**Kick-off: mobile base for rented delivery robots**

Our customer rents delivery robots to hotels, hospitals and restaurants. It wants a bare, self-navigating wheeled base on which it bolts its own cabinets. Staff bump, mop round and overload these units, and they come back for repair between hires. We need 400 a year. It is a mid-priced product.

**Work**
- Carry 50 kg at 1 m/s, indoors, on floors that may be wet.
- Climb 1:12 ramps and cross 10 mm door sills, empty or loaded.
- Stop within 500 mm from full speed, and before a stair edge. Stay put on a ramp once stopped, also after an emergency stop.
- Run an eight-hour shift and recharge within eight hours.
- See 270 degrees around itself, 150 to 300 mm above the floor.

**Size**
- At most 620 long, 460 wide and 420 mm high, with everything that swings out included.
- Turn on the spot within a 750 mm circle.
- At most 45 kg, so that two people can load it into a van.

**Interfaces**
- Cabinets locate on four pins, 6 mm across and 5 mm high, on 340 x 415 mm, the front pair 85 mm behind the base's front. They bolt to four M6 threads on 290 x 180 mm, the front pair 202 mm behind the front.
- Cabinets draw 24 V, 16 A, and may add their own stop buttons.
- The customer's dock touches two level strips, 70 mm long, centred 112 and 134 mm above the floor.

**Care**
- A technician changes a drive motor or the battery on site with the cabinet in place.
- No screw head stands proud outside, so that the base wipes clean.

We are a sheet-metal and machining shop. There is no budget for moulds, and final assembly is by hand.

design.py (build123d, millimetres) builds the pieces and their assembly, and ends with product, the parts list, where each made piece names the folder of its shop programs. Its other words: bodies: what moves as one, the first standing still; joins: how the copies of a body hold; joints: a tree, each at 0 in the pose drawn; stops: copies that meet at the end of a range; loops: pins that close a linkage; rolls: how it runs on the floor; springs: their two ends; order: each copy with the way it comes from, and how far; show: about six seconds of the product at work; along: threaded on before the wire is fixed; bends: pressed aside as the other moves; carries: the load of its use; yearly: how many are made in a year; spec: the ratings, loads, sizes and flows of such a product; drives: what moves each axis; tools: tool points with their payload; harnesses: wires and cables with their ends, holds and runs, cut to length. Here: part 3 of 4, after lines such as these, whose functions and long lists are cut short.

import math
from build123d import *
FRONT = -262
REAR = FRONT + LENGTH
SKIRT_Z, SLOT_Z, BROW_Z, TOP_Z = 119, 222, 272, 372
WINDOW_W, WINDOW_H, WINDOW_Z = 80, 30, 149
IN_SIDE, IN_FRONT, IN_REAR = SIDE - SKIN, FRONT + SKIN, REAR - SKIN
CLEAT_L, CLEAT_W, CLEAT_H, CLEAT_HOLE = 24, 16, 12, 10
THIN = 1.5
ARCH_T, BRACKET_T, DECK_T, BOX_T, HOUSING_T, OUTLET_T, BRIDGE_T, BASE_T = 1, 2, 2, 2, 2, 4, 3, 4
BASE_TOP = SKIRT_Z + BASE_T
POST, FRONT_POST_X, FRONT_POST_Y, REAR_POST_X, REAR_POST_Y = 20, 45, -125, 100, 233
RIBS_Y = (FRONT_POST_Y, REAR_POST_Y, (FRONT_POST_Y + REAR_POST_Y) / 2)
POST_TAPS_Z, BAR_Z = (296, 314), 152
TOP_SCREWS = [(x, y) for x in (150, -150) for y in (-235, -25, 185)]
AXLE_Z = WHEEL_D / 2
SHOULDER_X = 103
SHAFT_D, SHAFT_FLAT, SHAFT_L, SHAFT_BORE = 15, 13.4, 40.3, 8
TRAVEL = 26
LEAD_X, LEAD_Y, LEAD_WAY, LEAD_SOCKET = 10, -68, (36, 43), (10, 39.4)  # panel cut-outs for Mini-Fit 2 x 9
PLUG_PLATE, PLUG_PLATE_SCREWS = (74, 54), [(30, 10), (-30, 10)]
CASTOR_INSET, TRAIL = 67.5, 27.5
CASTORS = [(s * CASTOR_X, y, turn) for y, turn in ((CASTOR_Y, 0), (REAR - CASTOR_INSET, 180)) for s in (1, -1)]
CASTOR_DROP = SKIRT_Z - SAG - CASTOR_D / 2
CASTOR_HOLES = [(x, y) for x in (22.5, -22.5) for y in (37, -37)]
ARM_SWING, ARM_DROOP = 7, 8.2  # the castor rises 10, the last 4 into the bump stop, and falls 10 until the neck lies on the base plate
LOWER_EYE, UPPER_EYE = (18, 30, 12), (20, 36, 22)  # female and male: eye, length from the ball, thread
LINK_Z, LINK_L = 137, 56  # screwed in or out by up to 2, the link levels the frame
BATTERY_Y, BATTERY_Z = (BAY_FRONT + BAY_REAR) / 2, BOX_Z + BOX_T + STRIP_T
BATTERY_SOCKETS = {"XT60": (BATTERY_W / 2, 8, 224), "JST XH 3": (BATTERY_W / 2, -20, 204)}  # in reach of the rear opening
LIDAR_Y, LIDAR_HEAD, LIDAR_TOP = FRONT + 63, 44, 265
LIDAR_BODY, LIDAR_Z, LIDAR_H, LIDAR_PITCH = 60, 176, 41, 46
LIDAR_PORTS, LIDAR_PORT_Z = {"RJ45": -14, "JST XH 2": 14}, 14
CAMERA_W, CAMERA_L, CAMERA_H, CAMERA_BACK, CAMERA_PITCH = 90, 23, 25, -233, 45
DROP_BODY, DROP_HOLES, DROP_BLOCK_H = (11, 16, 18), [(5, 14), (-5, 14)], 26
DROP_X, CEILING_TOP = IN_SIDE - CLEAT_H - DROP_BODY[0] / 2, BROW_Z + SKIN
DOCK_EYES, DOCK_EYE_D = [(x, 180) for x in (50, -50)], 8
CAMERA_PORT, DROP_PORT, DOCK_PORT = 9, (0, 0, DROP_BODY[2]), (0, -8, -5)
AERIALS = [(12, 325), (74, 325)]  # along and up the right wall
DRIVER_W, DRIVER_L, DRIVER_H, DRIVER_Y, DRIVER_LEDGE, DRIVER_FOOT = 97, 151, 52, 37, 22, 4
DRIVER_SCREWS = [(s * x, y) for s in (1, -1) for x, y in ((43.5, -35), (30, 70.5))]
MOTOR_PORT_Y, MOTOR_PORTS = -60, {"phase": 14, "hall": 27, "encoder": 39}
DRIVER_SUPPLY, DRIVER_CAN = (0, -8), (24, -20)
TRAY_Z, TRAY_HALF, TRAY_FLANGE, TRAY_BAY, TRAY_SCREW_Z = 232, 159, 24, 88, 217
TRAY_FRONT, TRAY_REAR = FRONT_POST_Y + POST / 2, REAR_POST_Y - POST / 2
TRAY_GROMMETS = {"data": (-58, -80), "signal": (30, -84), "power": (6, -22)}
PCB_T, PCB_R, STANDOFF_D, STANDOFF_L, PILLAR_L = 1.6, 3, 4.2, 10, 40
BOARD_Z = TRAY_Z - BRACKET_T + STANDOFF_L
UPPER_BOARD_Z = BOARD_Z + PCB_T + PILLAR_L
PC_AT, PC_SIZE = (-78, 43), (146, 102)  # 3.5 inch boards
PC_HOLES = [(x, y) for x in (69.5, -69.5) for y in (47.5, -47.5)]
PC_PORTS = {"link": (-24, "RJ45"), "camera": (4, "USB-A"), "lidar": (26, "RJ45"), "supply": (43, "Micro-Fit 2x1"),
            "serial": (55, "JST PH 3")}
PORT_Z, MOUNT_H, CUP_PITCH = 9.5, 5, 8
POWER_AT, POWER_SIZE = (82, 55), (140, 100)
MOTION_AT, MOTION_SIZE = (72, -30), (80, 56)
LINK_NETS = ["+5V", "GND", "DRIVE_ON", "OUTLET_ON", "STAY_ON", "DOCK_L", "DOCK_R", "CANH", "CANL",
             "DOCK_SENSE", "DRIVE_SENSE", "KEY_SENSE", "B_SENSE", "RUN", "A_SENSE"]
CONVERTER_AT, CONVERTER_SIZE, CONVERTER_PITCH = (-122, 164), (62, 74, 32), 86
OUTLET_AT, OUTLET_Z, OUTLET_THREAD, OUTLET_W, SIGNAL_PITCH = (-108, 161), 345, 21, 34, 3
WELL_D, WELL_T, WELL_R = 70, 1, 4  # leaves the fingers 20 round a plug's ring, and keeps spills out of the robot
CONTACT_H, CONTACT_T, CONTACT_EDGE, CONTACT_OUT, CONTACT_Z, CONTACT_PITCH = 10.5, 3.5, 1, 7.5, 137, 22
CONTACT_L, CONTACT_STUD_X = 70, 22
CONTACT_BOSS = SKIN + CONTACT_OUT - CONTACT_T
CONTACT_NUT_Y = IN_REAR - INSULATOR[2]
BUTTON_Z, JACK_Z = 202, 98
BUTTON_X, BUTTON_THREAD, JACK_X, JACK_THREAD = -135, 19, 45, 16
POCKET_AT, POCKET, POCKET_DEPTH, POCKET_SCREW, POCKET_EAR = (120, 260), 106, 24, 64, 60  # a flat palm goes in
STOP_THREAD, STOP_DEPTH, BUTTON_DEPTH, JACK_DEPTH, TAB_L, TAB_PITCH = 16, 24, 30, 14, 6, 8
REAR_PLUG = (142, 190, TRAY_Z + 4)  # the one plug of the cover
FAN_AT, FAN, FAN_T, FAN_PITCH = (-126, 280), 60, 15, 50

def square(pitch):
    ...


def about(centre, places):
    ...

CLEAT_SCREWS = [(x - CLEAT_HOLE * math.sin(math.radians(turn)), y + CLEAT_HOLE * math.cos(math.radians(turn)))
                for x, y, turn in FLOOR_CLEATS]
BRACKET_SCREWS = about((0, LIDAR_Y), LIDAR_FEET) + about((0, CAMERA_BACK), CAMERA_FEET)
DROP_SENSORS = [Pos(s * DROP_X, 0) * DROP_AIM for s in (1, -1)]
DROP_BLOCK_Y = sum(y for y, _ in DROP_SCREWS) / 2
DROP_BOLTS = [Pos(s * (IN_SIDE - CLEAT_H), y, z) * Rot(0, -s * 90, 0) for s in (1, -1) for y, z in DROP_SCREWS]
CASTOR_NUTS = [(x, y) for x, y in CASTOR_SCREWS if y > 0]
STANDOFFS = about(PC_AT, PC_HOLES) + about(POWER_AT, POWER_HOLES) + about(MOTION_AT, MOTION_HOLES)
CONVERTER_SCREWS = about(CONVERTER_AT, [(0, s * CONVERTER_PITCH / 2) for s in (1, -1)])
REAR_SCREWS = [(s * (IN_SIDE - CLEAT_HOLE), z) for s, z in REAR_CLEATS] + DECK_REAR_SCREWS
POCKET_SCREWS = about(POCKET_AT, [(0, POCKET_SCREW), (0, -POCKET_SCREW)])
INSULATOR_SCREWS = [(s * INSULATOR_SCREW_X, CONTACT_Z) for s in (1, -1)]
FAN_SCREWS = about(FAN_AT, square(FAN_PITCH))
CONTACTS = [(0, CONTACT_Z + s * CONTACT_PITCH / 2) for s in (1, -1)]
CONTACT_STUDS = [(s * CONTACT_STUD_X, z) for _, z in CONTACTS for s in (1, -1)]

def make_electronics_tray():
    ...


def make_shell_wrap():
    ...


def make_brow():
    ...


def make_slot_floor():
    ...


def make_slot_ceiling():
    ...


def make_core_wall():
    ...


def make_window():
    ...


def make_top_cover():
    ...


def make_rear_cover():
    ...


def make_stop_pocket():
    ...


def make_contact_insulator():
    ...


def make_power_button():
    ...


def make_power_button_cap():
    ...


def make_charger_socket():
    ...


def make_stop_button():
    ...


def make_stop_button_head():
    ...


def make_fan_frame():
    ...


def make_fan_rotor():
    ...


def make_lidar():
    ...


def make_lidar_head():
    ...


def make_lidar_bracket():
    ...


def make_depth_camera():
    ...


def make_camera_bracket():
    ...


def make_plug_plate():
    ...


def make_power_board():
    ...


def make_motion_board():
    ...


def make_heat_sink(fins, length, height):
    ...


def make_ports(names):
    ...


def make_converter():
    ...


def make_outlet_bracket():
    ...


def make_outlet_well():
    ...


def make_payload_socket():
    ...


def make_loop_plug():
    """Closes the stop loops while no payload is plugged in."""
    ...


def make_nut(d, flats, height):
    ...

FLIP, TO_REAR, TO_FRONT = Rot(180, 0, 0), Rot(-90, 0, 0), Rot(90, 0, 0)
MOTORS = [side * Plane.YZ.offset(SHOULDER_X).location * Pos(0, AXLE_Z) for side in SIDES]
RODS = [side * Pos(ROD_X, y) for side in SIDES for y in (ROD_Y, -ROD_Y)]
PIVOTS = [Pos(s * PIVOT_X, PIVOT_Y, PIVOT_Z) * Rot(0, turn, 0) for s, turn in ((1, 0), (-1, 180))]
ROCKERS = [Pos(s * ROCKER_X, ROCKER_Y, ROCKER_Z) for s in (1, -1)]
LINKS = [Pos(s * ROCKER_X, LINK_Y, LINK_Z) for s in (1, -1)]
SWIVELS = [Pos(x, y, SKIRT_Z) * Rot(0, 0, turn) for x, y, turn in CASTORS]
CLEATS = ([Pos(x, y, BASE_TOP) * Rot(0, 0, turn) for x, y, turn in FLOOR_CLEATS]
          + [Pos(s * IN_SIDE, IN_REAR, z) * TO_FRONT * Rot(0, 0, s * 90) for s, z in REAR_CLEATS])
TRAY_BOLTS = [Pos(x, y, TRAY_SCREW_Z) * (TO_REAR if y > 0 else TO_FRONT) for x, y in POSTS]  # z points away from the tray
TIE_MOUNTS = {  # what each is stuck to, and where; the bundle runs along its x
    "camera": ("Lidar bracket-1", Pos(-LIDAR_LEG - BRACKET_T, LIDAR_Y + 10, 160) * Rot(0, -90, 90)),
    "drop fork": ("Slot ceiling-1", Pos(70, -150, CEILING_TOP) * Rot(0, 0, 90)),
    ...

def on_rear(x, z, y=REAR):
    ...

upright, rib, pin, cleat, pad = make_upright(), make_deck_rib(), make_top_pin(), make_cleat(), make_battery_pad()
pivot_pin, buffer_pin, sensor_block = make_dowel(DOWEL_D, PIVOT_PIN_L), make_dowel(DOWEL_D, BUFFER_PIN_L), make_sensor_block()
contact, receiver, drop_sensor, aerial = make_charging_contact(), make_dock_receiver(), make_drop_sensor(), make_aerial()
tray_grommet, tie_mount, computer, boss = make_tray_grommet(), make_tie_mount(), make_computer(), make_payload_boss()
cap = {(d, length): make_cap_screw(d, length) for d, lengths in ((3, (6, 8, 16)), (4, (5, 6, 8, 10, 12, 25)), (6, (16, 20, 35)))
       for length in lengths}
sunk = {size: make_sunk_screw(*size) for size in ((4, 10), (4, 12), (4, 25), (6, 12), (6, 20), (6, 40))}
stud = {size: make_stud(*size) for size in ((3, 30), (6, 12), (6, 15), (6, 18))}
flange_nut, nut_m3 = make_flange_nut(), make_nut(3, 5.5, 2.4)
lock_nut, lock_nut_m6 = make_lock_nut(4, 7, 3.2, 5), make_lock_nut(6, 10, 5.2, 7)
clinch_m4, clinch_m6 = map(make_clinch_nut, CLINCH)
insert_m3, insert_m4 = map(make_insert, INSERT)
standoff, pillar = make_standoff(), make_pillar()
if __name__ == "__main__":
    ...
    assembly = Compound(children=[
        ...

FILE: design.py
        *[Pos(x, DRIVER_Y + y, BASE_TOP + DRIVER_FOOT) * cap[4, 8] for x, y in DRIVER_SCREWS],  # Driver screw
        Pos(0, LEAD_Y, BASE_TOP) * make_plug_plate(),  # Plug plate-1
        *[Pos(x, LEAD_Y + y, BASE_TOP + BRACKET_T) * cap[4, 5] for x, y in PLUG_PLATE_SCREWS],  # Plug plate screw
        Pos(0, LIDAR_Y, BASE_TOP) * make_lidar_bracket(),  # Lidar bracket-1
        Pos(0, LIDAR_Y, LIDAR_Z) * make_lidar(),  # Lidar-1
        Pos(0, LIDAR_Y, LIDAR_Z + LIDAR_H) * make_lidar_head(),  # Lidar head-1
        *[Pos(x, LIDAR_Y + y, LIDAR_Z - BRACKET_T) * FLIP * cap[3, 8] for x, y in square(LIDAR_PITCH)],  # Lidar screw
        Pos(0, CAMERA_BACK, BASE_TOP) * make_camera_bracket(),  # Camera bracket-1
        Pos(0, CAMERA_BACK, WINDOW_Z) * make_depth_camera(),  # Depth camera-1
        *[on_rear(s * CAMERA_PITCH / 2, WINDOW_Z, CAMERA_BACK + BRACKET_T) * cap[3, 8] for s in (1, -1)],  # Camera screw
        *[Pos(x, y, BASE_TOP + BRACKET_T) * cap[4, 6] for x, y in BRACKET_SCREWS],  # Bracket screw

        Pos(0, 0, TRAY_Z) * make_electronics_tray(),  # Electronics tray-1
        *[at * Pos(0, 0, -POST / 2 - BRACKET_T) * FLIP * clinch_m4 for at in TRAY_BOLTS],  # Tray nut
        *[Pos(x, y, TRAY_Z - BRACKET_T) * FLIP * clinch_m4 for x, y in CONVERTER_SCREWS],  # Tray nut
        *[at * Pos(0, 0, POST / 2) * cap[4, 25] for at in TRAY_BOLTS],  # Tray screw
        *[Pos(x, y, TRAY_Z - BRACKET_T) * tray_grommet for x, y in TRAY_GROMMETS.values()],  # Tray grommet
        *[Pos(x, y, TRAY_Z - BRACKET_T) * standoff for x, y in STANDOFFS],  # Standoff
        Pos(*PC_AT, BOARD_Z) * computer,  # Navigation PC-1
        Pos(*PC_AT, BOARD_Z) * make_ports(PC_PORTS),  # PC ports-1
        Pos(*PC_AT, BOARD_Z) * Pos(0, 10, PCB_T + 2) * make_heat_sink(16, 66, 24),  # PC heat sink-1
        *[Pos(x, y, BOARD_Z + PCB_T) * pillar for x, y in about(PC_AT, PC_HOLES)],  # Pillar
        Pos(*PC_AT, UPPER_BOARD_Z) * computer,  # Application board-1
        Pos(*PC_AT, UPPER_BOARD_Z) * make_ports(["link", "camera", "supply"]),  # Application ports-1
        Pos(*PC_AT, UPPER_BOARD_Z) * Pos(0, 10, PCB_T + 2) * make_heat_sink(7, 38, 12),  # Application heat sink-1
        Pos(*POWER_AT, BOARD_Z) * make_power_board(),  # Power board-1
        Pos(*MOTION_AT, BOARD_Z) * make_motion_board(),  # Motion board-1
        *[Pos(x, y, UPPER_BOARD_Z + PCB_T) * cap[3, 6] for x, y in about(PC_AT, PC_HOLES)],  # Board screw
        *[Pos(x, y, BOARD_Z + PCB_T) * cap[3, 6] for x, y in STANDOFFS[len(PC_HOLES):]],  # Board screw
        Pos(*CONVERTER_AT, TRAY_Z) * make_converter(),  # Converter-1
        *[Pos(x, y, TRAY_Z + 3) * cap[4, 8] for x, y in CONVERTER_SCREWS],  # Converter screw
        Pos(*OUTLET_AT, OUTLET_Z - WELL_T) * make_outlet_bracket(),  # Outlet bracket-1
        Pos(*OUTLET_AT, OUTLET_Z) * make_outlet_well(),  # Outlet well-1
        *[Pos(-REAR_POST_X, TRAY_REAR - OUTLET_T, z) * TO_FRONT * cap[4, 12] for z in POST_TAPS_Z],  # Outlet screw
        Pos(*OUTLET_AT, OUTLET_Z) * make_payload_socket(),  # Payload socket-1
        Pos(*OUTLET_AT, OUTLET_Z - WELL_T - OUTLET_T) * FLIP * make_nut(OUTLET_THREAD, 26, 4),  # Payload socket nut-1
        Pos(*OUTLET_AT, OUTLET_Z) * make_loop_plug(),  # Loop plug-1
        *[at * tie_mount for _, at in TIE_MOUNTS.values()],  # Tie mount

        Pos(0, 0, SKIRT_Z) * make_shell_wrap(),  # Shell wrap-1
        Pos(0, FRONT, BROW_Z) * make_brow(),  # Brow-1
        Pos(0, 0, SLOT_Z) * make_slot_floor(),  # Slot floor-1
        Pos(0, 0, BROW_Z) * make_slot_ceiling(),  # Slot ceiling-1
        Pos(0, 0, SLOT_Z) * make_core_wall(),  # Core wall-1
        on_rear(0, WINDOW_Z, IN_FRONT) * make_window(),  # Window-1
        *[at * cleat for at in CLEATS],  # Cleat
        *[at * Pos(0, CLEAT_HOLE) * FLIP * insert_m4 for at in CLEATS],  # Insert
        *[Pos(s * (IN_SIDE - CLEAT_H / 2), DROP_BLOCK_Y, CEILING_TOP) * sensor_block for s in (1, -1)],  # Sensor block

        *[at * insert_m3 for at in DROP_BOLTS],  # Sensor insert
        *[at * drop_sensor for at in DROP_SENSORS],  # Drop sensor
        *[at * Pos(0, 0, DROP_BODY[0]) * cap[3, 16] for at in DROP_BOLTS],  # Sensor screw
        *[Pos(x, y, SKIRT_Z) * FLIP * sunk[4, 12] for x, y in CLEAT_SCREWS],  # Shell screw
        *[Pos(-IN_SIDE, y, z) * Plane.YZ.location * aerial for y, z in AERIALS],  # Aerial
        Pos(0, 0, TOP_Z) * make_top_cover(),  # Top cover-1
        *[Pos(x, y, TOP_Z) * sunk[4, 10] for x, y in TOP_SCREWS],  # Top screw

        Pos(0, REAR, 0) * make_rear_cover(),  # Rear cover-1
        *[on_rear(x, z) * sunk[4, 10] for x, z in REAR_SCREWS],  # Rear screw
        on_rear(0, CONTACT_Z, IN_REAR) * make_contact_insulator(),  # Contact insulator-1
        *[on_rear(x, z) * sunk[4, 25] for x, z in INSULATOR_SCREWS],  # Insulator screw
        *[on_rear(x, z, CONTACT_NUT_Y) * FLIP * lock_nut for x, z in INSULATOR_SCREWS],  # Insulator nut
        *[on_rear(x, z, IN_REAR + CONTACT_BOSS) * contact for x, z in CONTACTS],  # Charging contact
        *[on_rear(x, z, REAR + CONTACT_OUT) * FLIP * stud[3, 30] for x, z in CONTACT_STUDS],  # Contact stud
        *[on_rear(x, z, CONTACT_NUT_Y) * FLIP * nut_m3 for x, z in CONTACT_STUDS],  # Contact nut
        *[on_rear(CONTACT_STUD_X, z, CONTACT_NUT_Y - 3.2) * FLIP * nut_m3 for _, z in CONTACTS],  # Terminal nut
        on_rear(BUTTON_X, BUTTON_Z) * make_power_button(),  # Power button-1
        on_rear(BUTTON_X, BUTTON_Z) * make_power_button_cap(),  # Power button cap-1
        on_rear(BUTTON_X, BUTTON_Z, IN_REAR) * FLIP * make_nut(BUTTON_THREAD, 22, 3),  # Power button nut-1
        on_rear(JACK_X, JACK_Z) * make_charger_socket(),  # Charger socket-1
        on_rear(JACK_X, JACK_Z, IN_REAR) * FLIP * make_nut(JACK_THREAD, 19, 3),  # Charger socket nut-1
        on_rear(*POCKET_AT, IN_REAR) * make_stop_pocket(),  # Stop pocket-1
        *[on_rear(x, z, IN_REAR - THIN) * FLIP * clinch_m4 for x, z in POCKET_SCREWS],  # Pocket nut
        *[on_rear(x, z) * sunk[4, 10] for x, z in POCKET_SCREWS],  # Pocket screw
        on_rear(*POCKET_AT, IN_REAR - POCKET_DEPTH) * make_stop_button(),  # Stop button-1
        on_rear(*POCKET_AT, IN_REAR - POCKET_DEPTH) * make_stop_button_head(),  # Stop button head-1
        on_rear(*POCKET_AT, IN_REAR - POCKET_DEPTH - THIN) * FLIP * make_nut(STOP_THREAD, 19, 4),  # Stop button nut-1
        *[on_rear(x, z, IN_REAR) * receiver for x, z in DOCK_EYES],  # Dock receiver
        on_rear(*FAN_AT, IN_REAR) * make_fan_frame(),  # Fan frame-1
        on_rear(*FAN_AT, IN_REAR) * make_fan_rotor(),  # Fan rotor-1
        *[on_rear(x, z) * sunk[4, 25] for x, z in FAN_SCREWS],  # Fan screw
        *[on_rear(x, z, IN_REAR - FAN_T) * FLIP * lock_nut for x, z in FAN_SCREWS],  # Fan nut
    ])


# ---- Parts list

UP, DOWN, AHEAD, ASTERN, LEFT, RIGHT = [0, 0, 1], [0, 0, -1], [0, -1, 0], [0, 1, 0], [1, 0, 0], [-1, 0, 0]
WHITE, BLACK, TREAD = "#eceeef paint", "#2e2e2e paint", "#303030 rubber"
HUB_MOTOR = "servo hub motor 6.5 inch, 24 to 48 V, 200 W, 6 N m rated, 18 N m peak, Hall sensors and 4096-line encoder"
CASTOR = "swivel castor 74 x 32 polyurethane, 60 kg, top plate 95 x 63 with four countersunk holes on 74 x 45"
FEMALE_END, MALE_END = "female rod end M6, right-hand, bore 6, 6.8 kN", "rod end M6, male, right-hand, bore 6, 6 kN"
LIDAR = "2D lidar, 905 nm, 270 degrees, 25 m, Ethernet, 12 V 3 W"
PC = "industrial PC board, 3.5 inch, fanless, 12 V 20 W"
APPLICATION = "ARM application board, 3.5 inch, dual-band Wi-Fi, 12 V 6 W"
POWER_BUTTON = "stainless push button switch 19 mm, latching, 1 NO, 48 V 5 A"
STOP_BUTTON = "one-piece emergency stop switch 16 mm, 40 mm head, twist release, 2 NC, 3 A"
JACK = "DC panel socket 5.5 x 2.5, M16 metal body, 48 V 10 A"
OUTLET = "circular panel socket 21 mm, IP67, 2 poles of 30 A and 4 of 5 A"
FAN_UNIT = "ball-bearing fan 60 x 15, 12 V 1.6 W"  # blows inward, so that the air leaves by the openings near the floor


def copies(name, first, last=None):
    """Copies 1 to first of a piece, or first to last."""
    return [f"{name}-{k}" for k in (range(first, last + 1) if last else range(1, first + 1))]


def tapped(d, places, way, depth, pitch=None, male=False):
    """Threads that start at the places and run depth along way."""
    pitch = pitch or {3: 0.5, 4: 0.7, 6: 1}[d]
    starts = [Vector(*p) for p in places]
    return [{"male": male, "d": d, "pitch": pitch, "from": list(p), "to": list(p + Vector(*way) * depth)} for p in starts]


def made(material, finish, *names):
    return {name: {"folder": name.lower().replace(" ", "_"), "material": material, "finish": finish} for name in names}


def standard(size, *names, **more):
    return {name: {"bought": size, **more} for name in names}


def unit(name, material, finish, grams, threads=None):
    return {"bought": name, "material": material, "finish": finish, "grams": grams, **({"threads": threads} if threads else {})}


CENTRE = [(0, 0, 0)]
PIECES = {
    **made("structural steel S355", BLACK, "Base plate", "Drive housing", "Housing floor"),
    **made("steel DC01", WHITE, "Deck", "Deck rib"),
    **made("steel DC01", BLACK, "Centre channel", "Channel front", "Channel back", "Skid plate", "Battery box"),
    **made("structural steel S355", "zinc steel", "Bridge"),
    **made("steel DC01", "zinc steel", "Rod foot"),
    **made("aluminium 5052-H32", "#f2c200 paint", "Stop pocket"),
    **made("aluminium 5052-H32", "aluminium", "Electronics tray", "Lidar bracket", "Camera bracket", "Plug plate", "Outlet bracket",
           "Outlet well", "Wheel arch", "Battery retainer", "Battery bar"),
    **made("aluminium 6061-T6", "aluminium", "Upright", "Axle block", "Axle cap", "Left castor arm", "Right castor arm", "Pivot block",
           "Bump post", "Rocker", "Rocker clevis"),
    **made("steel C45", "chrome", "Guide rod"),
    **made("spring steel", "blackened steel", "Spring"),
    **made("mild steel S235", WHITE, "Top pin", "Payload boss"),
    **made("acetal (POM)", "white plastic", "Spring guide"),
    **made("rubber NR", "black rubber", "Travel stop", "Load buffer"),
    **made("PET", "white plastic", "Slide strip"),
    **made("foam", "black foam", "Lead gasket", "Battery pad", "Side pad"),
    **made("ABS", WHITE, "Shell wrap", "Brow", "Slot floor", "Slot ceiling", "Core wall", "Top cover", "Rear cover"),
    **made("ABS", "white plastic", "Cleat", "Sensor block"),
    **made("acrylic", "#22252a plastic", "Window"),  # infrared-passing grade
    **made("phenolic laminate", "#c97a2c plastic", "Contact insulator"),
    **made("copper", "nickel", "Charging contact"),
    **made("FR4", "green", "Power board", "Motion board"),

    "Motor shaft": unit(HUB_MOTOR, "steel", "steel", 170),
    "Stator": unit(HUB_MOTOR, "electrical steel", "steel", 950),
    "Winding": unit(HUB_MOTOR, "copper", "copper", 380),
    "Encoder board": unit(HUB_MOTOR, "FR4", "green plastic", 10),
    "Encoder ring": unit(HUB_MOTOR, "ferrite", "dark grey plastic", 20),
    "Magnet ring": unit(HUB_MOTOR, "steel", "nickel", 390),
    "Wheel drum": unit(HUB_MOTOR, "aluminium", BLACK, 370),
    "Wheel lid": unit(HUB_MOTOR, "aluminium", BLACK, 140),
    "Tyre": unit(HUB_MOTOR, "rubber", TREAD, 500),
    "Inboard bearing": unit(HUB_MOTOR, "steel", "steel", 40),
    "Outboard bearing": unit(HUB_MOTOR, "steel", "steel", 30),
    "Castor plate": unit(CASTOR, "steel", BLACK, 190),
    "Castor fork": unit(CASTOR, "steel", BLACK, 170),
    "Castor wheel": unit(CASTOR, "rubber", TREAD, 100),
    "Bush": unit("flanged sintered bush 12 x 18 x 12, flange 24 x 3", "sintered bronze SINT-A50, oil-soaked", "bronze", 15),
    "Pivot bush": unit("flanged composite bush 8 x 10 x 9.5, flange 15", "mild steel strip with sintered bronze and PTFE lining",
                       "tin-plated steel", 2.75),
    "Pivot pin": unit("hardened and ground dowel pin 8 h6 x 80", "bearing steel", "steel", 31.4),
    "Block pin": unit("slotted spring pin ISO 8752 5 x 28, heavy duty, 17.54 kN", "spring steel", "oiled spring steel", 2.567),
    "Rocker screw": unit("shoulder screw 8 x 40, M6, ISO 7379, 12.9", "alloy steel 12.9", "blackened steel", 23,
                         tapped(6, [(0, 0, -2.6)], DOWN, 8.4, male=True)),
    "Lower rod end": unit(FEMALE_END, "zinc steel", "zinc steel", 19.6, tapped(6, [(0, 0, -LOWER_EYE[1])], UP, LOWER_EYE[2])),
    "Lower ball": unit(FEMALE_END, "bearing steel", "chrome", 5.4),
    "Upper rod end": unit(MALE_END, "zinc steel", "zinc steel", 13.6, tapped(6, [(0, 0, -UPPER_EYE[1])], UP, UPPER_EYE[2], male=True)),
    "Upper ball": unit(MALE_END, "bearing steel", "chrome", 5.4),
    "Battery": unit("lithium iron phosphate battery pack 38.4 V 25 Ah, 50 A peak, with BMS protection, thermistor and a charge gauge on CAN",
                    "ABS", "#27508f plastic", 8000),
    "Motor driver": unit("two-channel servo driver, 15 to 60 V, 20 A a channel, CAN and stop input, shorts the windings when unpowered",
                         "aluminium", "dark grey paint", 520),
    "Converter": unit("potted DC-DC converter, 30 to 60 V in, 24 V 16 A out, current limit", "aluminium", "aluminium", 290),
    "Lidar": unit(LIDAR, "aluminium", "dark grey paint", 150, tapped(3, square(LIDAR_PITCH), UP, 8)),
    "Lidar head": unit(LIDAR, "PC", "#262626 plastic", 50),
    "Depth camera": unit("depth camera, 79 x 63 degrees, USB, 5 V 2 W", "aluminium", "dark grey paint", 75,
                         tapped(3, [(s * CAMERA_PITCH / 2, 0) for s in (1, -1)], AHEAD, 8)),
    "Drop sensor": unit("infrared laser distance sensor, 3 to 120 cm, 100 Hz, 5 V", "ABS", "black plastic", 5),
    "Dock receiver": unit("infrared receiver module, 38 kHz, 5 V", "ABS", "black plastic", 4),
    "Aerial": unit("self-adhesive film aerial, 2.4 and 5 GHz, with U.FL lead", "PET", "black plastic", 1),
    "Navigation PC": unit(PC, "FR4", "#1d6b3c plastic", 130),
    "PC ports": unit(PC, "steel", "nickel", 40),
    "PC heat sink": unit(PC, "aluminium", "black paint", 170),
    "Application board": unit(APPLICATION, "FR4", "#1d4f8b plastic", 90),
    "Application ports": unit(APPLICATION, "steel", "nickel", 35),
    "Application heat sink": unit(APPLICATION, "aluminium", "black paint", 25),
    "Power button": unit(POWER_BUTTON, "stainless steel 304", "stainless steel", 22, tapped(BUTTON_THREAD, CENTRE, DOWN, 16, 1, True)),
    "Power button cap": unit(POWER_BUTTON, "stainless steel 304", "stainless steel", 4),
    "Power button nut": unit(POWER_BUTTON, "brass", "nickel", 4, tapped(BUTTON_THREAD, CENTRE, UP, 3, 1)),
    "Stop button": unit(STOP_BUTTON, "PA6", "black plastic", 9, tapped(STOP_THREAD, CENTRE, DOWN, 12, 1, True)),
    "Stop button head": unit(STOP_BUTTON, "PA6", "red plastic", 7),
    "Stop button nut": unit(STOP_BUTTON, "PA6", "grey plastic", 1, tapped(STOP_THREAD, CENTRE, UP, 4, 1)),
    "Charger socket": unit(JACK, "brass", "nickel", 18, tapped(JACK_THREAD, CENTRE, DOWN, JACK_DEPTH, 1, True)),
    "Charger socket nut": unit(JACK, "brass", "nickel", 3, tapped(JACK_THREAD, CENTRE, UP, 3, 1)),
    "Payload socket": unit(OUTLET, "PA6", "black plastic", 20,
                           tapped(OUTLET_THREAD, CENTRE, DOWN, 14, 1, True) + tapped(24, [(0, 0, 3)], UP, 11, 1.5, True)),
    "Payload socket nut": unit(OUTLET, "PA6", "black plastic", 1, tapped(OUTLET_THREAD, CENTRE, UP, 4, 1)),
    "Loop plug": unit("bridging plug for a 21 mm circular socket", "PA6", "black plastic", 8, tapped(24, [(0, 0, 3)], UP, 11, 1.5)),
    "Fan frame": unit(FAN_UNIT, "PBT", "black plastic", 24),
    "Fan rotor": unit(FAN_UNIT, "PBT", "dark grey plastic", 17),
    "Tray grommet": unit("rubber grommet for a 36 mm hole, 36 x 30, 2 mm panel", "rubber", "black rubber", 4),
    "Tie mount": unit("self-adhesive cable tie mount 19 x 19", "PA6", "white plastic", 1),
    "Pillar": unit("brass board pillar M3 x 40, male-female", "brass", "brass", 9,
                   tapped(3, CENTRE, DOWN, 6, male=True) + tapped(3, [(0, 0, PILLAR_L)], DOWN, 6)),
    **dict.fromkeys(("Housing nut", "Foot nut", "Box nut"),
                    unit("serrated flange nut M6, class 8, zinc plated, DIN 6923", "steel, class 8", "zinc steel", 3.8, tapped(6, CENTRE, UP, 6))),
    **standard("ISO4762 M3x6", "Board screw"),
    **standard("ISO4762 M3x8", "Lidar screw", "Camera screw"),
    **standard("ISO4762 M3x16", "Sensor screw"),
    **standard("ISO4762 M4x5", "Channel screw", "Plug plate screw"),
    **standard("ISO4762 M4x6", "Bracket screw"),
    **standard("ISO4762 M4x8", "Driver screw", "Converter screw"),
    **standard("ISO4762 M4x10", "Retainer screw"),
    **standard("ISO4762 M4x12", "Outlet screw"),
    **standard("ISO4762 M4x25", "Tray screw"),
    **standard("ISO4762 M6x16", "Deck screw", "Rod screw"),
    **standard("ISO4762 M6x20", "Link screw"),
    **standard("ISO4762 M6x35", "Axle screw"),
    **standard("ISO10642 M4x10", "Top screw", "Rear screw", "Pocket screw"),
    **standard("ISO10642 M4x12", "Shell screw"),
    **standard("ISO10642 M4x25", "Fan screw", "Insulator screw"),
    **standard("ISO10642 M6x12", "Castor screw"),
    **standard("ISO10642 M6x20", "Upright screw", "Post screw", "Pivot screw"),
    **standard("ISO10642 M6x40", "Clevis screw"),
    **standard("ISO2338 8x45", "Buffer pin"),  # m6
    **standard("ISO7089 M6", "Rocker washer"),
    **standard("ISO10511 M4", "Insulator nut", "Fan nut"),
    **standard("ISO7040 M6", "Rocker nut"),
    **standard("ISO4035 M6", "Link nut"),
    **standard("ISO4032 M3", "Contact nut", "Terminal nut"),
    **standard("CLINCH M4", "Deck nut", "Tray nut", "Pocket nut"),
    **standard("CLINCH M6", "Castor nut"),
    **standard("STUD M3x30", "Contact stud"),
    **standard("STUD M6x12", "Foot stud"),
    **standard("STUD M6x15", "Rod stud", "Box stud"),
    **standard("STUD M6x18", "Housing stud"),
    **standard("STANDOFF M3x10", "Standoff"),
    **standard("INSERT M3x6", "Sensor insert"),
    **standard("INSERT M4x8", "Insert"),
}

# ---- Bodies and joints

HANDS = {1: "left", 2: "right"}
ARMS = {k: f"{hand.title()} castor arm-1" for k, hand in HANDS.items()}
CORNERS = {1: "front left", 2: "front right", 3: "rear left", 4: "rear right"}
MOTOR_FIXED = ("Motor shaft", "Stator", "Winding", "Encoder board")
MOTOR_TURNING = ("Wheel drum", "Wheel lid", "Tyre", "Magnet ring", "Encoder ring", "Inboard bearing", "Outboard bearing")


def of_side(name, k, count=2, skip=0):
    """The copies of a piece that belong to drive module k."""
    return copies(name, skip + count * (k - 1) + 1, skip + count * k)


def joined(pieces, to, how):
    """Joins each of the pieces to one copy, or to its fellow in a list."""
    return [[a, b, how] for a, b in zip(pieces, [to] * len(pieces) if isinstance(to, str) else to)]


BODIES, JOINTS, LOOPS, STOPS = {"frame": ["Base plate-1"]}, [], [], []  # the fan and the lidar spin inside their cases
for k, hand in HANDS.items():
    hub = list(MOTORS[k - 1].position)
    BODIES[f"{hand} carrier"] = ([f"{name}-{k}" for name in ("Axle block", "Axle cap", "Load buffer", "Buffer pin", *MOTOR_FIXED)]
                                 + of_side("Bush", k) + of_side("Bush", k, skip=4) + of_side("Axle screw", k, 4))
    BODIES[f"{hand} wheel"] = [f"{name}-{k}" for name in MOTOR_TURNING]
    JOINTS += [{"name": f"{hand} suspension", "type": "slide", "on": "frame", "moves": f"{hand} carrier",
                "at": list(RODS[2 * k - 2].position + (0, 0, AXLE_Z)), "axis": UP, "range": [0, TRAVEL]},
               {"name": f"{hand} drive", "type": "hinge", "on": f"{hand} carrier", "moves": f"{hand} wheel", "at": hub, "axis": LEFT}]
    BODIES[f"{hand} arm"] = ([ARMS[k], f"Castor plate-{k}", f"Lower ball-{k}", f"Link screw-{2 * k - 1}"]
                             + of_side("Pivot bush", k) + of_side("Castor screw", k, 4))
    BODIES[f"{hand} link"] = [f"{name}-{k}" for name in ("Lower rod end", "Upper rod end", "Link nut")]
    BODIES[f"{hand} rocker"] = [f"Rocker-{k}", f"Upper ball-{k}", f"Link screw-{2 * k}"] + of_side("Pivot bush", k, skip=4)
    JOINTS += [{"name": f"{hand} castor arm", "type": "hinge", "on": "frame", "moves": f"{hand} arm", "holds_by": "posed",
                "at": list(PIVOTS[k - 1].position), "axis": AHEAD if k == 1 else ASTERN, "range": [-ARM_DROOP, ARM_SWING]},
               {"name": f"{hand} rod end", "type": "ball", "on": f"{hand} arm", "moves": f"{hand} link",
                "at": list(LINKS[k - 1].position), "axis": UP},
               {"name": f"{hand} rocker pivot", "type": "hinge", "on": "frame", "moves": f"{hand} rocker",
                "at": list(ROCKERS[k - 1].position), "axis": LEFT}]
    LOOPS += [{"between": [f"{hand} link", f"{hand} rocker"], "type": "ball", "at": list(LINKS[k - 1].position + (0, 0, LINK_L)), "axis": ASTERN}]
    STOPS += [{"joint": f"{hand} suspension", "at": 0, "between": [f"Bush-{2 * k}", f"Travel stop-{2 * k}"]},
              {"joint": f"{hand} suspension", "at": TRAVEL, "between": [f"Bush-{2 * k + 4}", f"Travel stop-{2 * k + 4}"]},
              {"joint": f"{hand} castor arm", "at": -ARM_DROOP, "between": [ARMS[k], "Base plate-1"]},
              {"joint": f"{hand} castor arm", "at": ARM_SWING, "between": [ARMS[k], f"Travel stop-{8 + k}"]}]
for k, corner in CORNERS.items():
    BODIES[f"{corner} fork"], BODIES[f"{corner} roller"] = [f"Castor fork-{k}"], [f"Castor wheel-{k}"]
    JOINTS += [{"name": f"{corner} swivel", "type": "hinge", "on": f"{HANDS[k]} arm" if k in HANDS else "frame", "moves": f"{corner} fork",
                "at": list(SWIVELS[k - 1].position), "axis": UP},
               {"name": f"{corner} castor", "type": "hinge", "on": f"{corner} fork", "moves": f"{corner} roller",
                "at": list((SWIVELS[k - 1] * Pos(0, TRAIL, -CASTOR_DROP)).position), "axis": LEFT}]
BODIES.update({"stop head": ["Stop button head-1"], "power cap": ["Power button cap-1"]})
JOINTS += [{"name": "stop button", "type": "slide", "on": "frame", "moves": "stop head",
            "at": [POCKET_AT[0], IN_REAR - POCKET_DEPTH, POCKET_AT[1]], "axis": AHEAD, "range": [0, 3]},
           {"name": "power button", "type": "slide", "on": "frame", "moves": "power cap",
            "at": [BUTTON_X, REAR, BUTTON_Z], "axis": AHEAD, "range": [0, 2.5]}]

JOINS = [
    *joined(copies("Housing floor", 2), copies("Drive housing", 2), "weld"),  # TIG stitches
    *joined(["Channel front-1", "Channel back-1"], "Centre channel-1", "weld"),  # TIG stitches
    *joined(["Skid plate-1"], "Centre channel-1", "weld"),  # spot welds
    *joined(copies("Deck rib", len(RIBS_Y)), "Deck-1", "weld"),  # spot welds
    *joined(copies("Top pin", 4) + copies("Payload boss", 4), "Deck-1", "weld"),  # TIG, from below
    # Nuts, studs and standoffs are self-clinching and the inserts heat-set: their knurls hold, not a tight size
    *joined(copies("Deck nut", 8), "Deck-1", "press"),
    *joined(copies("Castor nut", len(CASTOR_NUTS)), "Base plate-1", "press"),
    *joined(copies("Box stud", 4), "Battery box-1", "press"),
    *joined(copies("Tray nut", 6) + copies("Standoff", len(STANDOFFS)), "Electronics tray-1", "press"),
    *joined(copies("Pocket nut", 2), "Stop pocket-1", "press"),
    *joined(copies("Insert", len(CLEATS)), copies("Cleat", len(CLEATS)), "press"),
    *joined(copies("Travel stop", 10), 2 * copies("Guide rod", 4) + copies("Bump post", 2), "press"),  # rubber, stretched on
    *joined(copies("Load buffer", 2), copies("Axle block", 2), "rests"),
    *joined(copies("Buffer pin", 2), copies("Axle block", 2), "press"),
    *joined(copies("Block pin", 4), "Base plate-1", "press"),
    *(join for k in HANDS for join in (
        *joined(of_side("Housing stud", k, 6), f"Drive housing-{k}", "press"),
        *joined(of_side("Foot stud", k, 4), f"Housing floor-{k}", "press"),
        *joined(of_side("Rod stud", k), of_side("Rod foot", k), "press"),
        *joined(of_side("Bush", k) + of_side("Bush", k, skip=4), f"Axle block-{k}", "press"),  # r7 in H7, drawn at 18
        *joined(of_side("Pivot bush", k), ARMS[k], "press"),
        *joined(of_side("Pivot bush", k, skip=4), f"Rocker-{k}", "press"),
        *joined(of_side("Block pin", k), f"Pivot block-{k}", "press"),
        *joined(of_side("Sensor insert", k), f"Sensor block-{k}", "press"),
        *joined(of_side("Contact stud", k), f"Charging contact-{k}", "press"))),
    # The shell is solvent-cemented bare, on a jig that carries the cleats, and painted as one, not piece by piece
    *joined(["Brow-1", "Slot floor-1", "Slot ceiling-1", "Window-1", *copies("Cleat", len(CLEATS)), *copies("Aerial", 2)], "Shell wrap-1", "glue"),
    *joined(["Slot floor-1", "Slot ceiling-1"], "Core wall-1", "glue"),
    *joined(["Brow-1", *copies("Sensor block", 2)], "Slot ceiling-1", "glue"),
    *joined(copies("Sensor block", 2), "Shell wrap-1", "glue"),
    # The computers are bought with their ports soldered and their sinks screwed on over paste
    *joined(["PC ports-1", "Application ports-1"], ["Navigation PC-1", "Application board-1"], "solder"),
    *joined(["PC heat sink-1", "Application heat sink-1"], ["Navigation PC-1", "Application board-1"], "glue"),
    *joined(copies("Lead gasket", 2), "Centre channel-1", "glue"),
    *joined([*copies("Slide strip", 4), "Battery pad-1"], "Battery box-1", "glue"),
    *joined(copies("Battery pad", 3, 4) + copies("Side pad", 2), "Battery retainer-1", "glue"),
    *joined(copies("Tie mount", len(TIE_MOUNTS)), [host for host, _ in TIE_MOUNTS.values()], "glue"),
    *joined(["Battery pad-2", "Battery pad-5"], ["Electronics tray-1", "Battery bar-1"], "glue"),
    *joined(copies("Dock receiver", 2), "Rear cover-1", "glue"),
]


# ---- Order of assembly; screws in metal threads have a dry locking patch

def put(pieces, way=None, travel=40):
    step = {"put": [pieces] if isinstance(pieces, str) else pieces}
    return {**step, "from": way, "travel": travel} if way else step


def aside(name, steps, way, travel):
    """A group that is built on the bench and then fitted."""
    return [{"group": name, "steps": steps}, put(f"@{name}", way, travel)]


def mounts_on(copy):
    return [f"Tie mount-{k}" for k, (host, _) in enumerate(TIE_MOUNTS.values(), 1) if host == copy]


def drive_module(k):
    hand = HANDS[k]
    return aside(f"{hand} drive module", [
        put(f"Drive housing-{k}"), put(f"Housing floor-{k}", DOWN, 80),
        put(of_side("Housing stud", k, 6) + of_side("Foot stud", k, 4), DOWN, 90),
        *(step for n in (2 * k - 1, 2 * k) for step in aside(f"foot {n}", [put(f"Rod foot-{n}"), put(f"Rod stud-{n}", DOWN)], UP, 80)),
        put(of_side("Guide rod", k), UP, 80), put(of_side("Travel stop", k), UP, 160),
        *aside(f"{hand} bushed block", [put(f"Axle block-{k}"), put(of_side("Bush", k), DOWN), put(of_side("Bush", k, skip=4), UP),
                                        put(f"Buffer pin-{k}", UP)], UP, 160),
        put(of_side("Foot nut", k, 4), UP, 80), put(f"Load buffer-{k}", UP, 100),
        put(of_side("Travel stop", k, skip=4), UP, 70), put(of_side("Spring", k), UP, 100), put(of_side("Spring guide", k), UP, 60),
    ], DOWN, 160)


def hub_motor(k):
    """Goes in and comes out from below, with the shell on."""
    return [put([f"{name}-{k}" for name in MOTOR_FIXED + MOTOR_TURNING], DOWN, 130),
            put(f"Axle cap-{k}", DOWN, 50), put(of_side("Axle screw", k, 4), DOWN, 60)]


def bushed(piece, bushes, ways):
    return [put(piece), *(put(bush, way) for bush, way in zip(bushes, ways))]


def swing_arm(k):
    hand = HANDS[k]
    arm = aside(f"{hand} bushed arm", bushed(ARMS[k], of_side("Pivot bush", k), (ASTERN, AHEAD)), UP, 40)
    return [*aside(f"{hand} swing arm", [put(f"Pivot block-{k}"), *arm, put(f"Pivot pin-{k}", ASTERN, 100)], UP, 40),
            put(of_side("Block pin", k), UP), put(f"Pivot screw-{k}", DOWN),
            put(f"Rocker clevis-{k}", UP), put(of_side("Clevis screw", k), DOWN, 50),
            *aside(f"{hand} post", [put(f"Bump post-{k}"), put(f"Travel stop-{8 + k}", DOWN)], UP, 30), put(f"Post screw-{k}", DOWN)]


def rocker_and_link(k):
    hand, (outboard, inboard) = HANDS[k], (LEFT, RIGHT) if k == 1 else (RIGHT, LEFT)
    upper = aside(f"{hand} upper end", [put([f"Upper rod end-{k}", f"Upper ball-{k}"]), put(f"Link nut-{k}", DOWN)], UP, 20)
    return [*aside(f"{hand} bushed rocker", bushed(f"Rocker-{k}", of_side("Pivot bush", k, skip=4), (outboard, inboard)), UP, 40),
            put(f"Rocker screw-{k}", outboard, 60), put(f"Rocker washer-{k}", inboard, 12), put(f"Rocker nut-{k}", inboard, 10),
            *aside(f"{hand} set link", [put([f"Lower rod end-{k}", f"Lower ball-{k}"]), *upper], AHEAD, 30),
            put(of_side("Link screw", k), AHEAD, 30)]


ORDER = [
    put("Base plate-1"), put(copies("Castor nut", len(CASTOR_NUTS)), UP),
    *drive_module(1), *drive_module(2),
    put(copies("Bridge", 2), UP, 90), put(copies("Wheel arch", 2), UP, 90), put(copies("Housing nut", 12), UP), put(copies("Rod screw", 4), UP),
    *swing_arm(1), *swing_arm(2), *rocker_and_link(1), *rocker_and_link(2),
    put(copies("Upright", 4), UP), put(copies("Upright screw", 4), DOWN),
    *aside("box", [put("Battery box-1"), put(copies("Box stud", 4), DOWN, 60), put(copies("Slide strip", 4), UP, 60),
                   put("Battery pad-1", ASTERN)], DOWN, 40),
    put(copies("Box nut", 4), UP),
    *(put([f"Castor plate-{k}", f"Castor fork-{k}", f"Castor wheel-{k}"], DOWN) for k in CORNERS),
    *({"put": [f"Castor screw-{k}"], "path": [[0, 0, -12.5], [x, 0, 0]]}
      for k, (x, _) in enumerate(CASTOR_HOLES * len(CASTORS), 1)),
    put("Motor driver-1", UP, 100), put(copies("Driver screw", 4), UP, 60), put("Plug plate-1", UP), put(copies("Plug plate screw", 2), UP),
    *aside("camera", [put("Camera bracket-1"), put("Depth camera-1", AHEAD), put(copies("Camera screw", 2), ASTERN)], UP, 60),
    *aside("lidar", [put("Lidar bracket-1"), put(["Lidar-1", "Lidar head-1"], UP), put(copies("Lidar screw", 4), DOWN, 60)], UP, 60),
    put(copies("Bracket screw", len(BRACKET_SCREWS)), UP),
    *hub_motor(1), *hub_motor(2),
    *aside("channel", [put("Centre channel-1"), put("Skid plate-1", DOWN), put("Channel front-1", AHEAD), put("Channel back-1", ASTERN),
                       put("Lead gasket-1", LEFT), put("Lead gasket-2", RIGHT)], DOWN, 80),  # closes over the plugged motor leads
    put(copies("Channel screw", 4), DOWN, 70),
    *(put(f"Tie mount-{k}", list(at.z_axis.direction), 10) for k, (host, at) in enumerate(TIE_MOUNTS.values(), 1)
      if host.startswith(("Upright", "Lidar bracket"))),
    *aside("electronics", [
        put("Electronics tray-1"), put(copies("Tray nut", 2), ASTERN, 10), put(copies("Tray nut", 3, 4), AHEAD, 10),
        put(copies("Tray nut", 5, 6) + copies("Standoff", len(STANDOFFS)), DOWN), put(copies("Tray grommet", 3), UP),
        put("Battery pad-2", ASTERN), put(mounts_on("Electronics tray-1"), UP),
        put(["Navigation PC-1", "PC ports-1", "PC heat sink-1"], UP), put(copies("Pillar", 4), UP),
        put(["Application board-1", "Application ports-1", "Application heat sink-1"], UP),
        put(["Power board-1", "Motion board-1", "Converter-1"], UP),
        put(copies("Board screw", len(STANDOFFS)) + copies("Converter screw", 2), UP)], UP, 150),
    put(copies("Tray screw", 2), AHEAD, 30), put(copies("Tray screw", 3, 4), ASTERN, 30),
    *aside("outlet", [put("Outlet bracket-1"), put("Outlet well-1", UP), put("Payload socket-1", UP, 50), put("Payload socket nut-1", DOWN, 60)], UP, 70),
    put(copies("Outlet screw", 2), AHEAD, 15),
    *aside("shell", [
        put("Shell wrap-1"), {"put": ["Slot floor-1"], "path": [[0, 0, 10], [0, -250, 0]]}, put("Core wall-1", UP, 160),
        put("Slot ceiling-1", AHEAD, 250), put("Brow-1", AHEAD),
        put("Window-1", ASTERN), put(copies("Cleat", 6), DOWN), put(copies("Cleat", 7, 10), ASTERN),
        put(copies("Insert", 6), DOWN), put(copies("Insert", 7, 10), ASTERN), put(copies("Aerial", 2), LEFT),
        put(copies("Sensor block", 2) + mounts_on("Slot ceiling-1"), UP),
        *(put(pieces, way) for k, way in ((1, RIGHT), (2, LEFT))
          for pieces in (of_side("Sensor insert", k), f"Drop sensor-{k}", of_side("Sensor screw", k)))], UP, 270),
    put(copies("Shell screw", 6), DOWN, 14),
    put("Battery-1", ASTERN, 170),
    *aside("retainer", [put("Battery retainer-1"), put("Battery pad-3", AHEAD, 50), put("Battery pad-4", DOWN, 50),
                        put("Side pad-1", RIGHT), put("Side pad-2", LEFT)], ASTERN, 80),
    *aside("bar", [put("Battery bar-1"), put("Battery pad-5", AHEAD)], ASTERN, 50),
    put(copies("Retainer screw", 6), ASTERN),
    *aside("rear panel", [
        put("Rear cover-1"), put("Contact insulator-1", AHEAD), put(copies("Insulator screw", 2), ASTERN), put(copies("Insulator nut", 2), AHEAD),
        *(step for k in (1, 2) for step in aside(f"contact {k}", [put(f"Charging contact-{k}"), put(of_side("Contact stud", k), ASTERN)], ASTERN, 40)),
        put(copies("Contact nut", 4), AHEAD),
        put(["Power button-1", "Power button cap-1"], ASTERN, 50), put("Power button nut-1", AHEAD),
        put("Charger socket-1", ASTERN), put("Charger socket nut-1", AHEAD),
        *aside("stop", [put("Stop pocket-1"), put(copies("Pocket nut", 2), AHEAD), put(["Stop button-1", "Stop button head-1"], ASTERN, 60),
                        put(["Stop button nut-1", *mounts_on("Stop pocket-1")], AHEAD)], AHEAD, 40),
        put(["Fan frame-1", "Fan rotor-1"], AHEAD), put(copies("Pocket screw", 2) + copies("Fan screw", 4), ASTERN),
        put(copies("Fan nut", 4) + copies("Dock receiver", 2) + mounts_on("Rear cover-1"), AHEAD),
        put(copies("Terminal nut", 2), AHEAD)], ASTERN, 70),
    put(copies("Rear screw", 4), ASTERN),
    *aside("deck", [put("Deck-1"), put(copies("Top pin", 4) + copies("Payload boss", 4), UP), put(copies("Deck nut", 6), DOWN),
                    put(copies("Deck nut", 7, 8), AHEAD), put(copies("Deck rib", len(RIBS_Y)), DOWN)], UP, 50),
    put(copies("Deck screw", 4), UP, 50), put(copies("Rear screw", 5, 6), ASTERN),
    put("Top cover-1", UP), put(copies("Top screw", 6), UP), put("Loop plug-1", UP),
]


# ---- Wiring
# Rails
#   38.4 V, 35 A: battery -> Battery lead -> power board, F1
#   38.4 V, 30 A: F2, drive relay K1 with its precharge -> Driver supply -> motor driver; at 1 m/s both wheels draw 6 A at 6 N m, 30 A at 18 N m
#   38.4 V, 15 A: F3, outlet switch -> Payload feed -> converter; 24 V, 16 A -> Payload outlet -> payload socket
#   43.8 V, 5 A: charging contacts or charger socket -> Rear panel, Rear loom -> diodes, F5 -> battery
#   12 V, 3 A: F4, step-down stage, started by the power button -> PC supply, Application supply, Lidar supply, fan, coil of K1
#   5 V, 0.5 A: from 12 V -> Board link -> motion board and drop sensors; -> Rear panel -> dock receivers
# Motors and sensors
#   hub motors with Hall sensors, thermistor and encoder: Motor leads, Motor looms -> motor driver -> Driver control (CAN) -> motion board
#   battery's charge, current and temperature: Battery data (CAN) -> power board -> Board link -> motion board
#   lidar: Lidar data -> PC; depth camera: Camera -> PC; drop sensors: Drop sensors -> motion board -> Serial -> PC
#   application board: Computer link -> PC, and the two aerials
# Stop loops
#   A: 12 V -> stop button (Rear panel) -> payload socket (Payload feed) -> source of the run transistor
#   B: its gate -> stop button -> payload socket -> the motion board's watchdog transistor -> ground
#   Either loop, or the watchdog, takes RUN from the driver at once (Board link, Driver control), and it stops the robot in 0.5 s.
#   Each loop has a timer and a switch of its own at one end of K1's coil, and drops K1 after 0.8 s; the computers stay on.
#   The motion board watches both loops and the drive rail.
#   Without supply the driver shorts the windings: on a ramp of 1 in 12 the loaded robot creeps, and it can be pushed.

def on_board(board, ref, **more):
    return {"board": f"{board} board-1", "ref": ref, **more}


def end(copy, by, at, out, row=LEFT, **more):
    return {"on": copy, "by": by, "at": list(at), "out": out, "row": row, **more}


def port(name, upper=False):
    x, kind = PC_PORTS[name]
    at = (PC_AT[0] + x, PC_AT[1] - PC_SIZE[1] / 2, (UPPER_BOARD_Z if upper else BOARD_Z) + PORT_Z)
    return end("Application ports-1" if upper else "PC ports-1", kind, at, AHEAD, keyed=LABEL)


def on_driver(by, place, height=DRIVER_H, row=LEFT, **more):
    return end("Motor driver-1", by, (place[0], DRIVER_Y + place[1], BASE_TOP + height), UP, row, **more)


def tied(mount, d):
    """A cable tie round a bundle of diameter d on one of the mounts."""
    at = TIE_MOUNTS[mount][1] * Pos(0, 0, MOUNT_H + d / 2)
    return {"tie": f"Tie mount-{list(TIE_MOUNTS).index(mount) + 1}", "at": list(at.position), "along": list(at.x_axis.direction)}


def pair(net, size, amps, plus, minus):
    return [[net, *plus, f"{size} red", amps], ["GND", *minus, f"{size} black", amps]]


def straight(nets, colours, size, a, b, amps=0.05, first=1):
    """One wire for each net, from pin first onward at a to pin 1 onward at b."""
    return [[net, f"{a}.{first + k}", f"{b}.{1 + k}", f"{size} {colour}", amps] for k, (net, colour) in enumerate(zip(nets, colours.split()))]


def harness(name, after, ends, runs, wires=(), holds=None, cable=None):
    cables = {"cables": [{**cable, "from": "a", "to": "b"}]} if cable else {}
    return {"name": name, "after": after, "ends": ends, "holds": holds or {}, "runs": runs, "wires": list(wires), **cables}


def motor_wiring(k):
    """The motor's own lead, which plugs in under the base plate, and the loom from there to the driver. Each phase has two pins."""
    s, hand = 3 - 2 * k, HANDS[k]
    joint = (s * LEAD_X, LEAD_Y, BASE_TOP - BRACKET_T)
    phases = [(net, n + 1, 2 * n + twin, f"AWG20 silicone {colour}")
              for n, (net, colour) in enumerate(zip("UVW", ("yellow", "green", "blue"))) for twin in (1, 2)]
    halls, hall_colours = ["HALL_5V", "HALL_0V", "HALL_U", "HALL_V", "HALL_W", "NTC"], "red black yellow green blue white"
    tracks, track_colours = ["ENC_5V", "ENC_0V", "A+", "A-", "B+", "B-"], "red black orange brown grey violet"
    signals = len(halls + tracks)
    lead = harness(
        f"Motor lead {hand}", f"Motor shaft-{k}",
        {"motor": end(f"Motor shaft-{k}", "lead", (s * (SHOULDER_X - SHAFT_L), 0, AXLE_Z), [-s, 0, 0], ASTERN, pitch=0.3),
         "plug": end("Plug plate-1", "Mini-Fit 2x9", joint, DOWN, ASTERN, mates=f"Motor loom {hand}.plug", keyed=LABEL)},
        [{"via": ["motor", 130, [s * 40, -2, 87], [s * 14, -24, 82], [s * LEAD_X, -56, 84], "plug"], "cover": "braid"}],
        straight(halls + tracks, f"{hall_colours} {track_colours}", "AWG28 PTFE", "motor", "plug")
        + [[net, f"motor.{signals + pin}", f"plug.{signals + pin}", wire, 3.5] for net, _, pin, wire in phases])
    ends = {name: on_driver("MR30" if name == "phase" else "JST PH 6", (s * x, MOTOR_PORT_Y), DRIVER_LEDGE, ASTERN, keyed=LABEL)
            for name, x in MOTOR_PORTS.items()}
    loom = harness(
        f"Motor loom {hand}", "Bracket screw-1",
        {"plug": end("Plug plate-1", "Mini-Fit 2x9", joint, UP, ASTERN, mates=f"Motor lead {hand}.plug", keyed=LABEL), **ends},
        [["plug", length, name] for name, length in zip(ends, (68, 68, 75))],
        straight(halls, hall_colours, "AWG28 PTFE", "plug", "hall")
        + straight(tracks, track_colours, "AWG28 PTFE", "plug", "encoder", first=len(halls) + 1)
        + [[net, f"plug.{signals + pin}", f"phase.{cup}", wire, 3.5] for net, cup, pin, wire in phases])
    return lead, loom


def on_battery(by):
    return end("Battery-1", by, Vector(0, BATTERY_Y, BATTERY_Z) + BATTERY_SOCKETS[by], LEFT, ASTERN)


LABEL, SENSOR_COLOURS, PATCH = "labelled sleeve", "red black yellow", {"kind": "Cat6 slim patch cable", "d": 3.8}

OUTLET_CUPS_Z, CONVERTER_FRONT = OUTLET_Z - 19, CONVERTER_AT[1] - CONVERTER_SIZE[1] / 2
STOP_TABS_Y = IN_REAR - POCKET_DEPTH - STOP_DEPTH - TAB_L
REAR_WIRES = [  # by pin of the cover's plug: net, end on the power board, end on the cover, wire, amps
    ("DOCK", "charge.1", "plus.1", "AWG18 silicone red", 5), ("GND", "charge.2", "minus.1", "AWG18 silicone black", 5),
    ("JACK", "charge.3", "jack.1", "AWG18 silicone red", 5), ("GND", "charge.4", "jack.2", "AWG18 silicone black", 5),
    ("AUX12", "panel.1", "stop.1", "AWG24 red", 0.1), ("LOOP_A", "panel.2", "stop.2", "AWG24 orange", 0.1),
    ("KEY", "panel.3", "key.1", "AWG24 white", 0.01), ("KEY_ON", "panel.4", "key.2", "AWG24 blue", 0.01),
    ("+5V", "panel.5", "left.1", "AWG26 red", 0.01), ("GND", "panel.6", "left.2", "AWG26 black", 0.01),
    ("DOCK_L", "panel.7", "left.3", "AWG26 yellow", 0.01), ("+5V", "panel.8", "right.1", "AWG26 red", 0.01),
    ("GND", "panel.9", "right.2", "AWG26 black", 0.01), ("DOCK_R", "panel.10", "right.3", "AWG26 yellow", 0.01),
    ("OPEN_B", "panel.11", "stop.3", "AWG24 violet", 0.1), ("LOOP_B", "panel.12", "stop.4", "AWG24 grey", 0.1),
    ("AUX12", "fan.1", "fan.1", "AWG26 red", 0.13), ("GND", "fan.2", "fan.2", "AWG26 black", 0.13)]
HARNESSES = [
    *motor_wiring(1), *motor_wiring(2),
    harness("Driver supply", "Tray screw-4", {"a": on_board("Power", "J2", keyed=LABEL), "b": on_driver("XT60", DRIVER_SUPPLY, keyed=LABEL)},
            [["a", 195, [14, 14, 294], [3, -14, 266], [2, -18, 231], [0, 4, 213], "b"]],
            pair("DRIVE", "AWG12 silicone", 12, ("a.2", "b.2"), ("a.1", "b.1"))),
    harness("Driver control", "Tray screw-4", {"a": on_board("Motion", "J2"), "b": on_driver("JST XH 4", DRIVER_CAN)},
            [{"via": ["a", 140, [26, -32, 266], [12, -28, 231], [20, 0, 203], "b"], "cover": "twisted"}],
            straight(["CANH", "CANL", "GND", "RUN"], "yellow green black orange", "AWG24", "a", "b")),
    harness("Board link", "Tray screw-4", {"a": on_board("Power", "J11"), "b": on_board("Motion", "J1")},
            [["a", 64, [95, 2, 274], "b"]],
            straight(LINK_NETS, "red black brown blue violet grey white yellow green brown blue violet grey orange white", "AWG26", "a", "b", 0.2)),
    harness("Serial", "Tray screw-4", {"a": on_board("Motion", "J3"), "b": port("serial")},
            [["a", 135, [30, -10, 268], [-2, -46, 262], [-23, -30, 250], "b"]], straight(["TX>RX", "RX>TX", "GND"], "white green black", "AWG26", "a", "b")),
    harness("PC supply", "Tray screw-4", {"a": on_board("Power", "J8"), "b": port("supply")},
            [{"via": ["a", 145, [24, -12, 284], [-14, -46, 274], [-35, -36, 252], "b"], "cover": "twisted"}],
            pair("PC12", "AWG20", 1.7, ("a.1", "b.1"), ("a.2", "b.2"))),
    harness("Application supply", "Tray screw-4", {"a": on_board("Power", "J9"), "b": port("supply", upper=True)},
            [{"via": ["a", 148, [40, -4, 292], [-16, -40, 294], "b"], "cover": "twisted"}],
            pair("APP12", "AWG22", 0.5, ("a.1", "b.1"), ("a.2", "b.2"))),
    harness("Computer link", "Tray screw-4", {"a": port("link"), "b": port("link", upper=True)},
            [["a", 80, [-92, -54, 270], "b"]], cable=PATCH),
    harness("Lidar data", "Tray screw-4",
            {"a": end("Lidar-1", "RJ45", (LIDAR_PORTS["RJ45"], LIDAR_Y + LIDAR_BODY / 2, LIDAR_Z + LIDAR_PORT_Z), ASTERN), "b": port("lidar")},
            [["a", 57, "tie", 125, [-66, -96, 200], [-54, -78, 231], "b"]], holds={"tie": tied("lidar data", 4)}, cable=PATCH),
    harness("Lidar supply", "Tray screw-4",
            {"a": on_board("Power", "J10"),
             "b": end("Lidar-1", "JST XH 2", (LIDAR_PORTS["JST XH 2"], LIDAR_Y + LIDAR_BODY / 2, LIDAR_Z + LIDAR_PORT_Z), ASTERN)},
            [{"via": ["a", 115, [58, -6, 272], [24, -26, 250], "lane", 95, [22, -80, 231], "tie", 50, "b"], "cover": "twisted"}],
            pair("AUX12", "AWG24", 0.25, ("a.1", "b.1"), ("a.2", "b.2")), {"lane": tied("lidar lane", 3), "tie": tied("lidar supply", 3)}),
    harness("Camera", "Tray screw-4",
            {"a": end("Depth camera-1", "USB-C", (-CAMERA_W / 2, CAMERA_BACK - CAMERA_PORT, WINDOW_Z), RIGHT, ASTERN), "b": port("camera")},
            [["a", 148, [-96, -228, 160], [-66, -213, 162], "tie", 72, [-53, -156, 168], "riser", 136, [-66, -85, 231], "b"]],
            holds={"tie": tied("camera", 4), "riser": tied("camera riser", 4)}, cable={"kind": "USB cable", "d": 3.8, "amps": 0.4}),
    harness("Drop sensors", "Shell screw-6",
            {"a": on_board("Motion", "J4"),
             **{hand: end(f"Drop sensor-{k}", "JST PH 3", (at * Pos(DROP_PORT)).position, list(at.z_axis.direction), keyed=LABEL)
                for (k, hand), at in zip(HANDS.items(), DROP_SENSORS)}},
            [["a", 145, [64, -84, 290], "fork"], ["fork", 58, [82, -172, 282], "left tie", 70, "left"],
             ["fork", 95, [50, -178, 282], "lane", 120, "right tie", 70, "right"]],
            straight(["+5V", "GND", "DROP_L"], SENSOR_COLOURS, "AWG26", "a", "left")
            + straight(["+5V", "GND", "DROP_R"], SENSOR_COLOURS, "AWG26", "a", "right", first=4),
            {"fork": tied("drop fork", 3), "lane": tied("drop lane", 2), "left tie": tied("left drop", 2), "right tie": tied("right drop", 2)}),
    harness("Payload feed", "Outlet screw-2",
            {"a": on_board("Power", "J3", keyed=LABEL), "loop": on_board("Power", "J6"),
             "b": end("Converter-1", "lead", (CONVERTER_AT[0] + 22, CONVERTER_FRONT, TRAY_Z + 12), AHEAD, UP, pitch=4),
             "socket": end("Payload socket-1", "solder", (OUTLET_AT[0] + CUP_PITCH / 2, OUTLET_AT[1], OUTLET_CUPS_Z), DOWN, ASTERN, pitch=SIGNAL_PITCH)},
            [["a", 110, [8, 102, 280], [-10, 106, 250], "tie", 70, "b"], ["loop", 100, [20, 110, 264], "tie"],
             {"via": ["tie", 145, [-86, 110, 274], [-100, 148, 296], "socket"], "cover": "twisted"}],
            pair("OUTLET", "AWG16 silicone", 10.5, ("a.2", "b.2"), ("a.1", "b.1"))
            + straight(["SINK", "SAFE_A", "LOOP_B", "LOOP_A"], "violet white grey orange", "AWG24", "loop", "socket", 0.1),
            {"tie": tied("converter lane", 5.6)}),
    harness("Payload outlet", "Outlet screw-2",
            {"a": end("Converter-1", "lead", (CONVERTER_AT[0] - 20, CONVERTER_FRONT, TRAY_Z + 16), AHEAD, pitch=5),
             "b": end("Payload socket-1", "solder", (OUTLET_AT[0] - CUP_PITCH / 2, OUTLET_AT[1], OUTLET_CUPS_Z), DOWN, ASTERN, pitch=CUP_PITCH)},
            [["a", 125, [-138, 110, 262], [-130, 128, 281], [-116, 154, 294], "b"]], pair("+24V", "AWG14 silicone", 16, ("a.1", "b.1"), ("a.2", "b.2"))),
    harness("Battery lead", "Retainer screw-4", {"a": on_board("Power", "J1"), "b": on_battery("XT60")},
            [["a", 190, [84, 98, 304], [124, 136, 312], [130, 178, 310], "b"]], pair("PACK", "AWG12 silicone", 24, ("a.2", "b.2"), ("a.1", "b.1"))),
    harness("Battery data", "Retainer screw-4", {"a": on_board("Power", "J12"), "b": on_battery("JST XH 3")},
            [{"via": ["a", 120, [80, 107, 278], [104, 134, 288], "b"], "cover": "twisted"}],
            straight(["CANH", "CANL", "GND"], "yellow green black", "AWG24", "a", "b")),
    *(harness(f"Aerial {k}", "Shell screw-6",
              {"a": end(f"Aerial-{k}", "lead", (2 - IN_SIDE, y, z), LEFT, ASTERN),
               "b": end("Application board-1", "U.FL", (PC_AT[0] - 67, y, UPPER_BOARD_Z + PCB_T + 1), UP, ASTERN, exit=RIGHT)},
              [["a", 55, [-162, y, 300], "b"]], cable={"kind": "coax", "d": 1.13}) for k, (y, z) in enumerate(AERIALS, 1)),
    harness("Rear loom", "Tray screw-4",
            {"charge": on_board("Power", "J4"), "panel": on_board("Power", "J5"), "fan": on_board("Power", "J7"),
             "plug": end("Electronics tray-1", "Micro-Fit 2x9", REAR_PLUG, AHEAD, mates="Rear panel.plug")},
            [["charge", 85, [112, 112, 272], "lane"], ["panel", 75, [133, 112, 264], "lane"], ["fan", 130, [64, 113, 262], [112, 116, 250], "lane"],
             ["lane", 38, "plug"]],
            [[net, board, f"plug.{pin}", wire, amps] for pin, (net, board, _, wire, amps) in enumerate(REAR_WIRES, 1)],
            {"lane": tied("rear lane", 7.8)}),
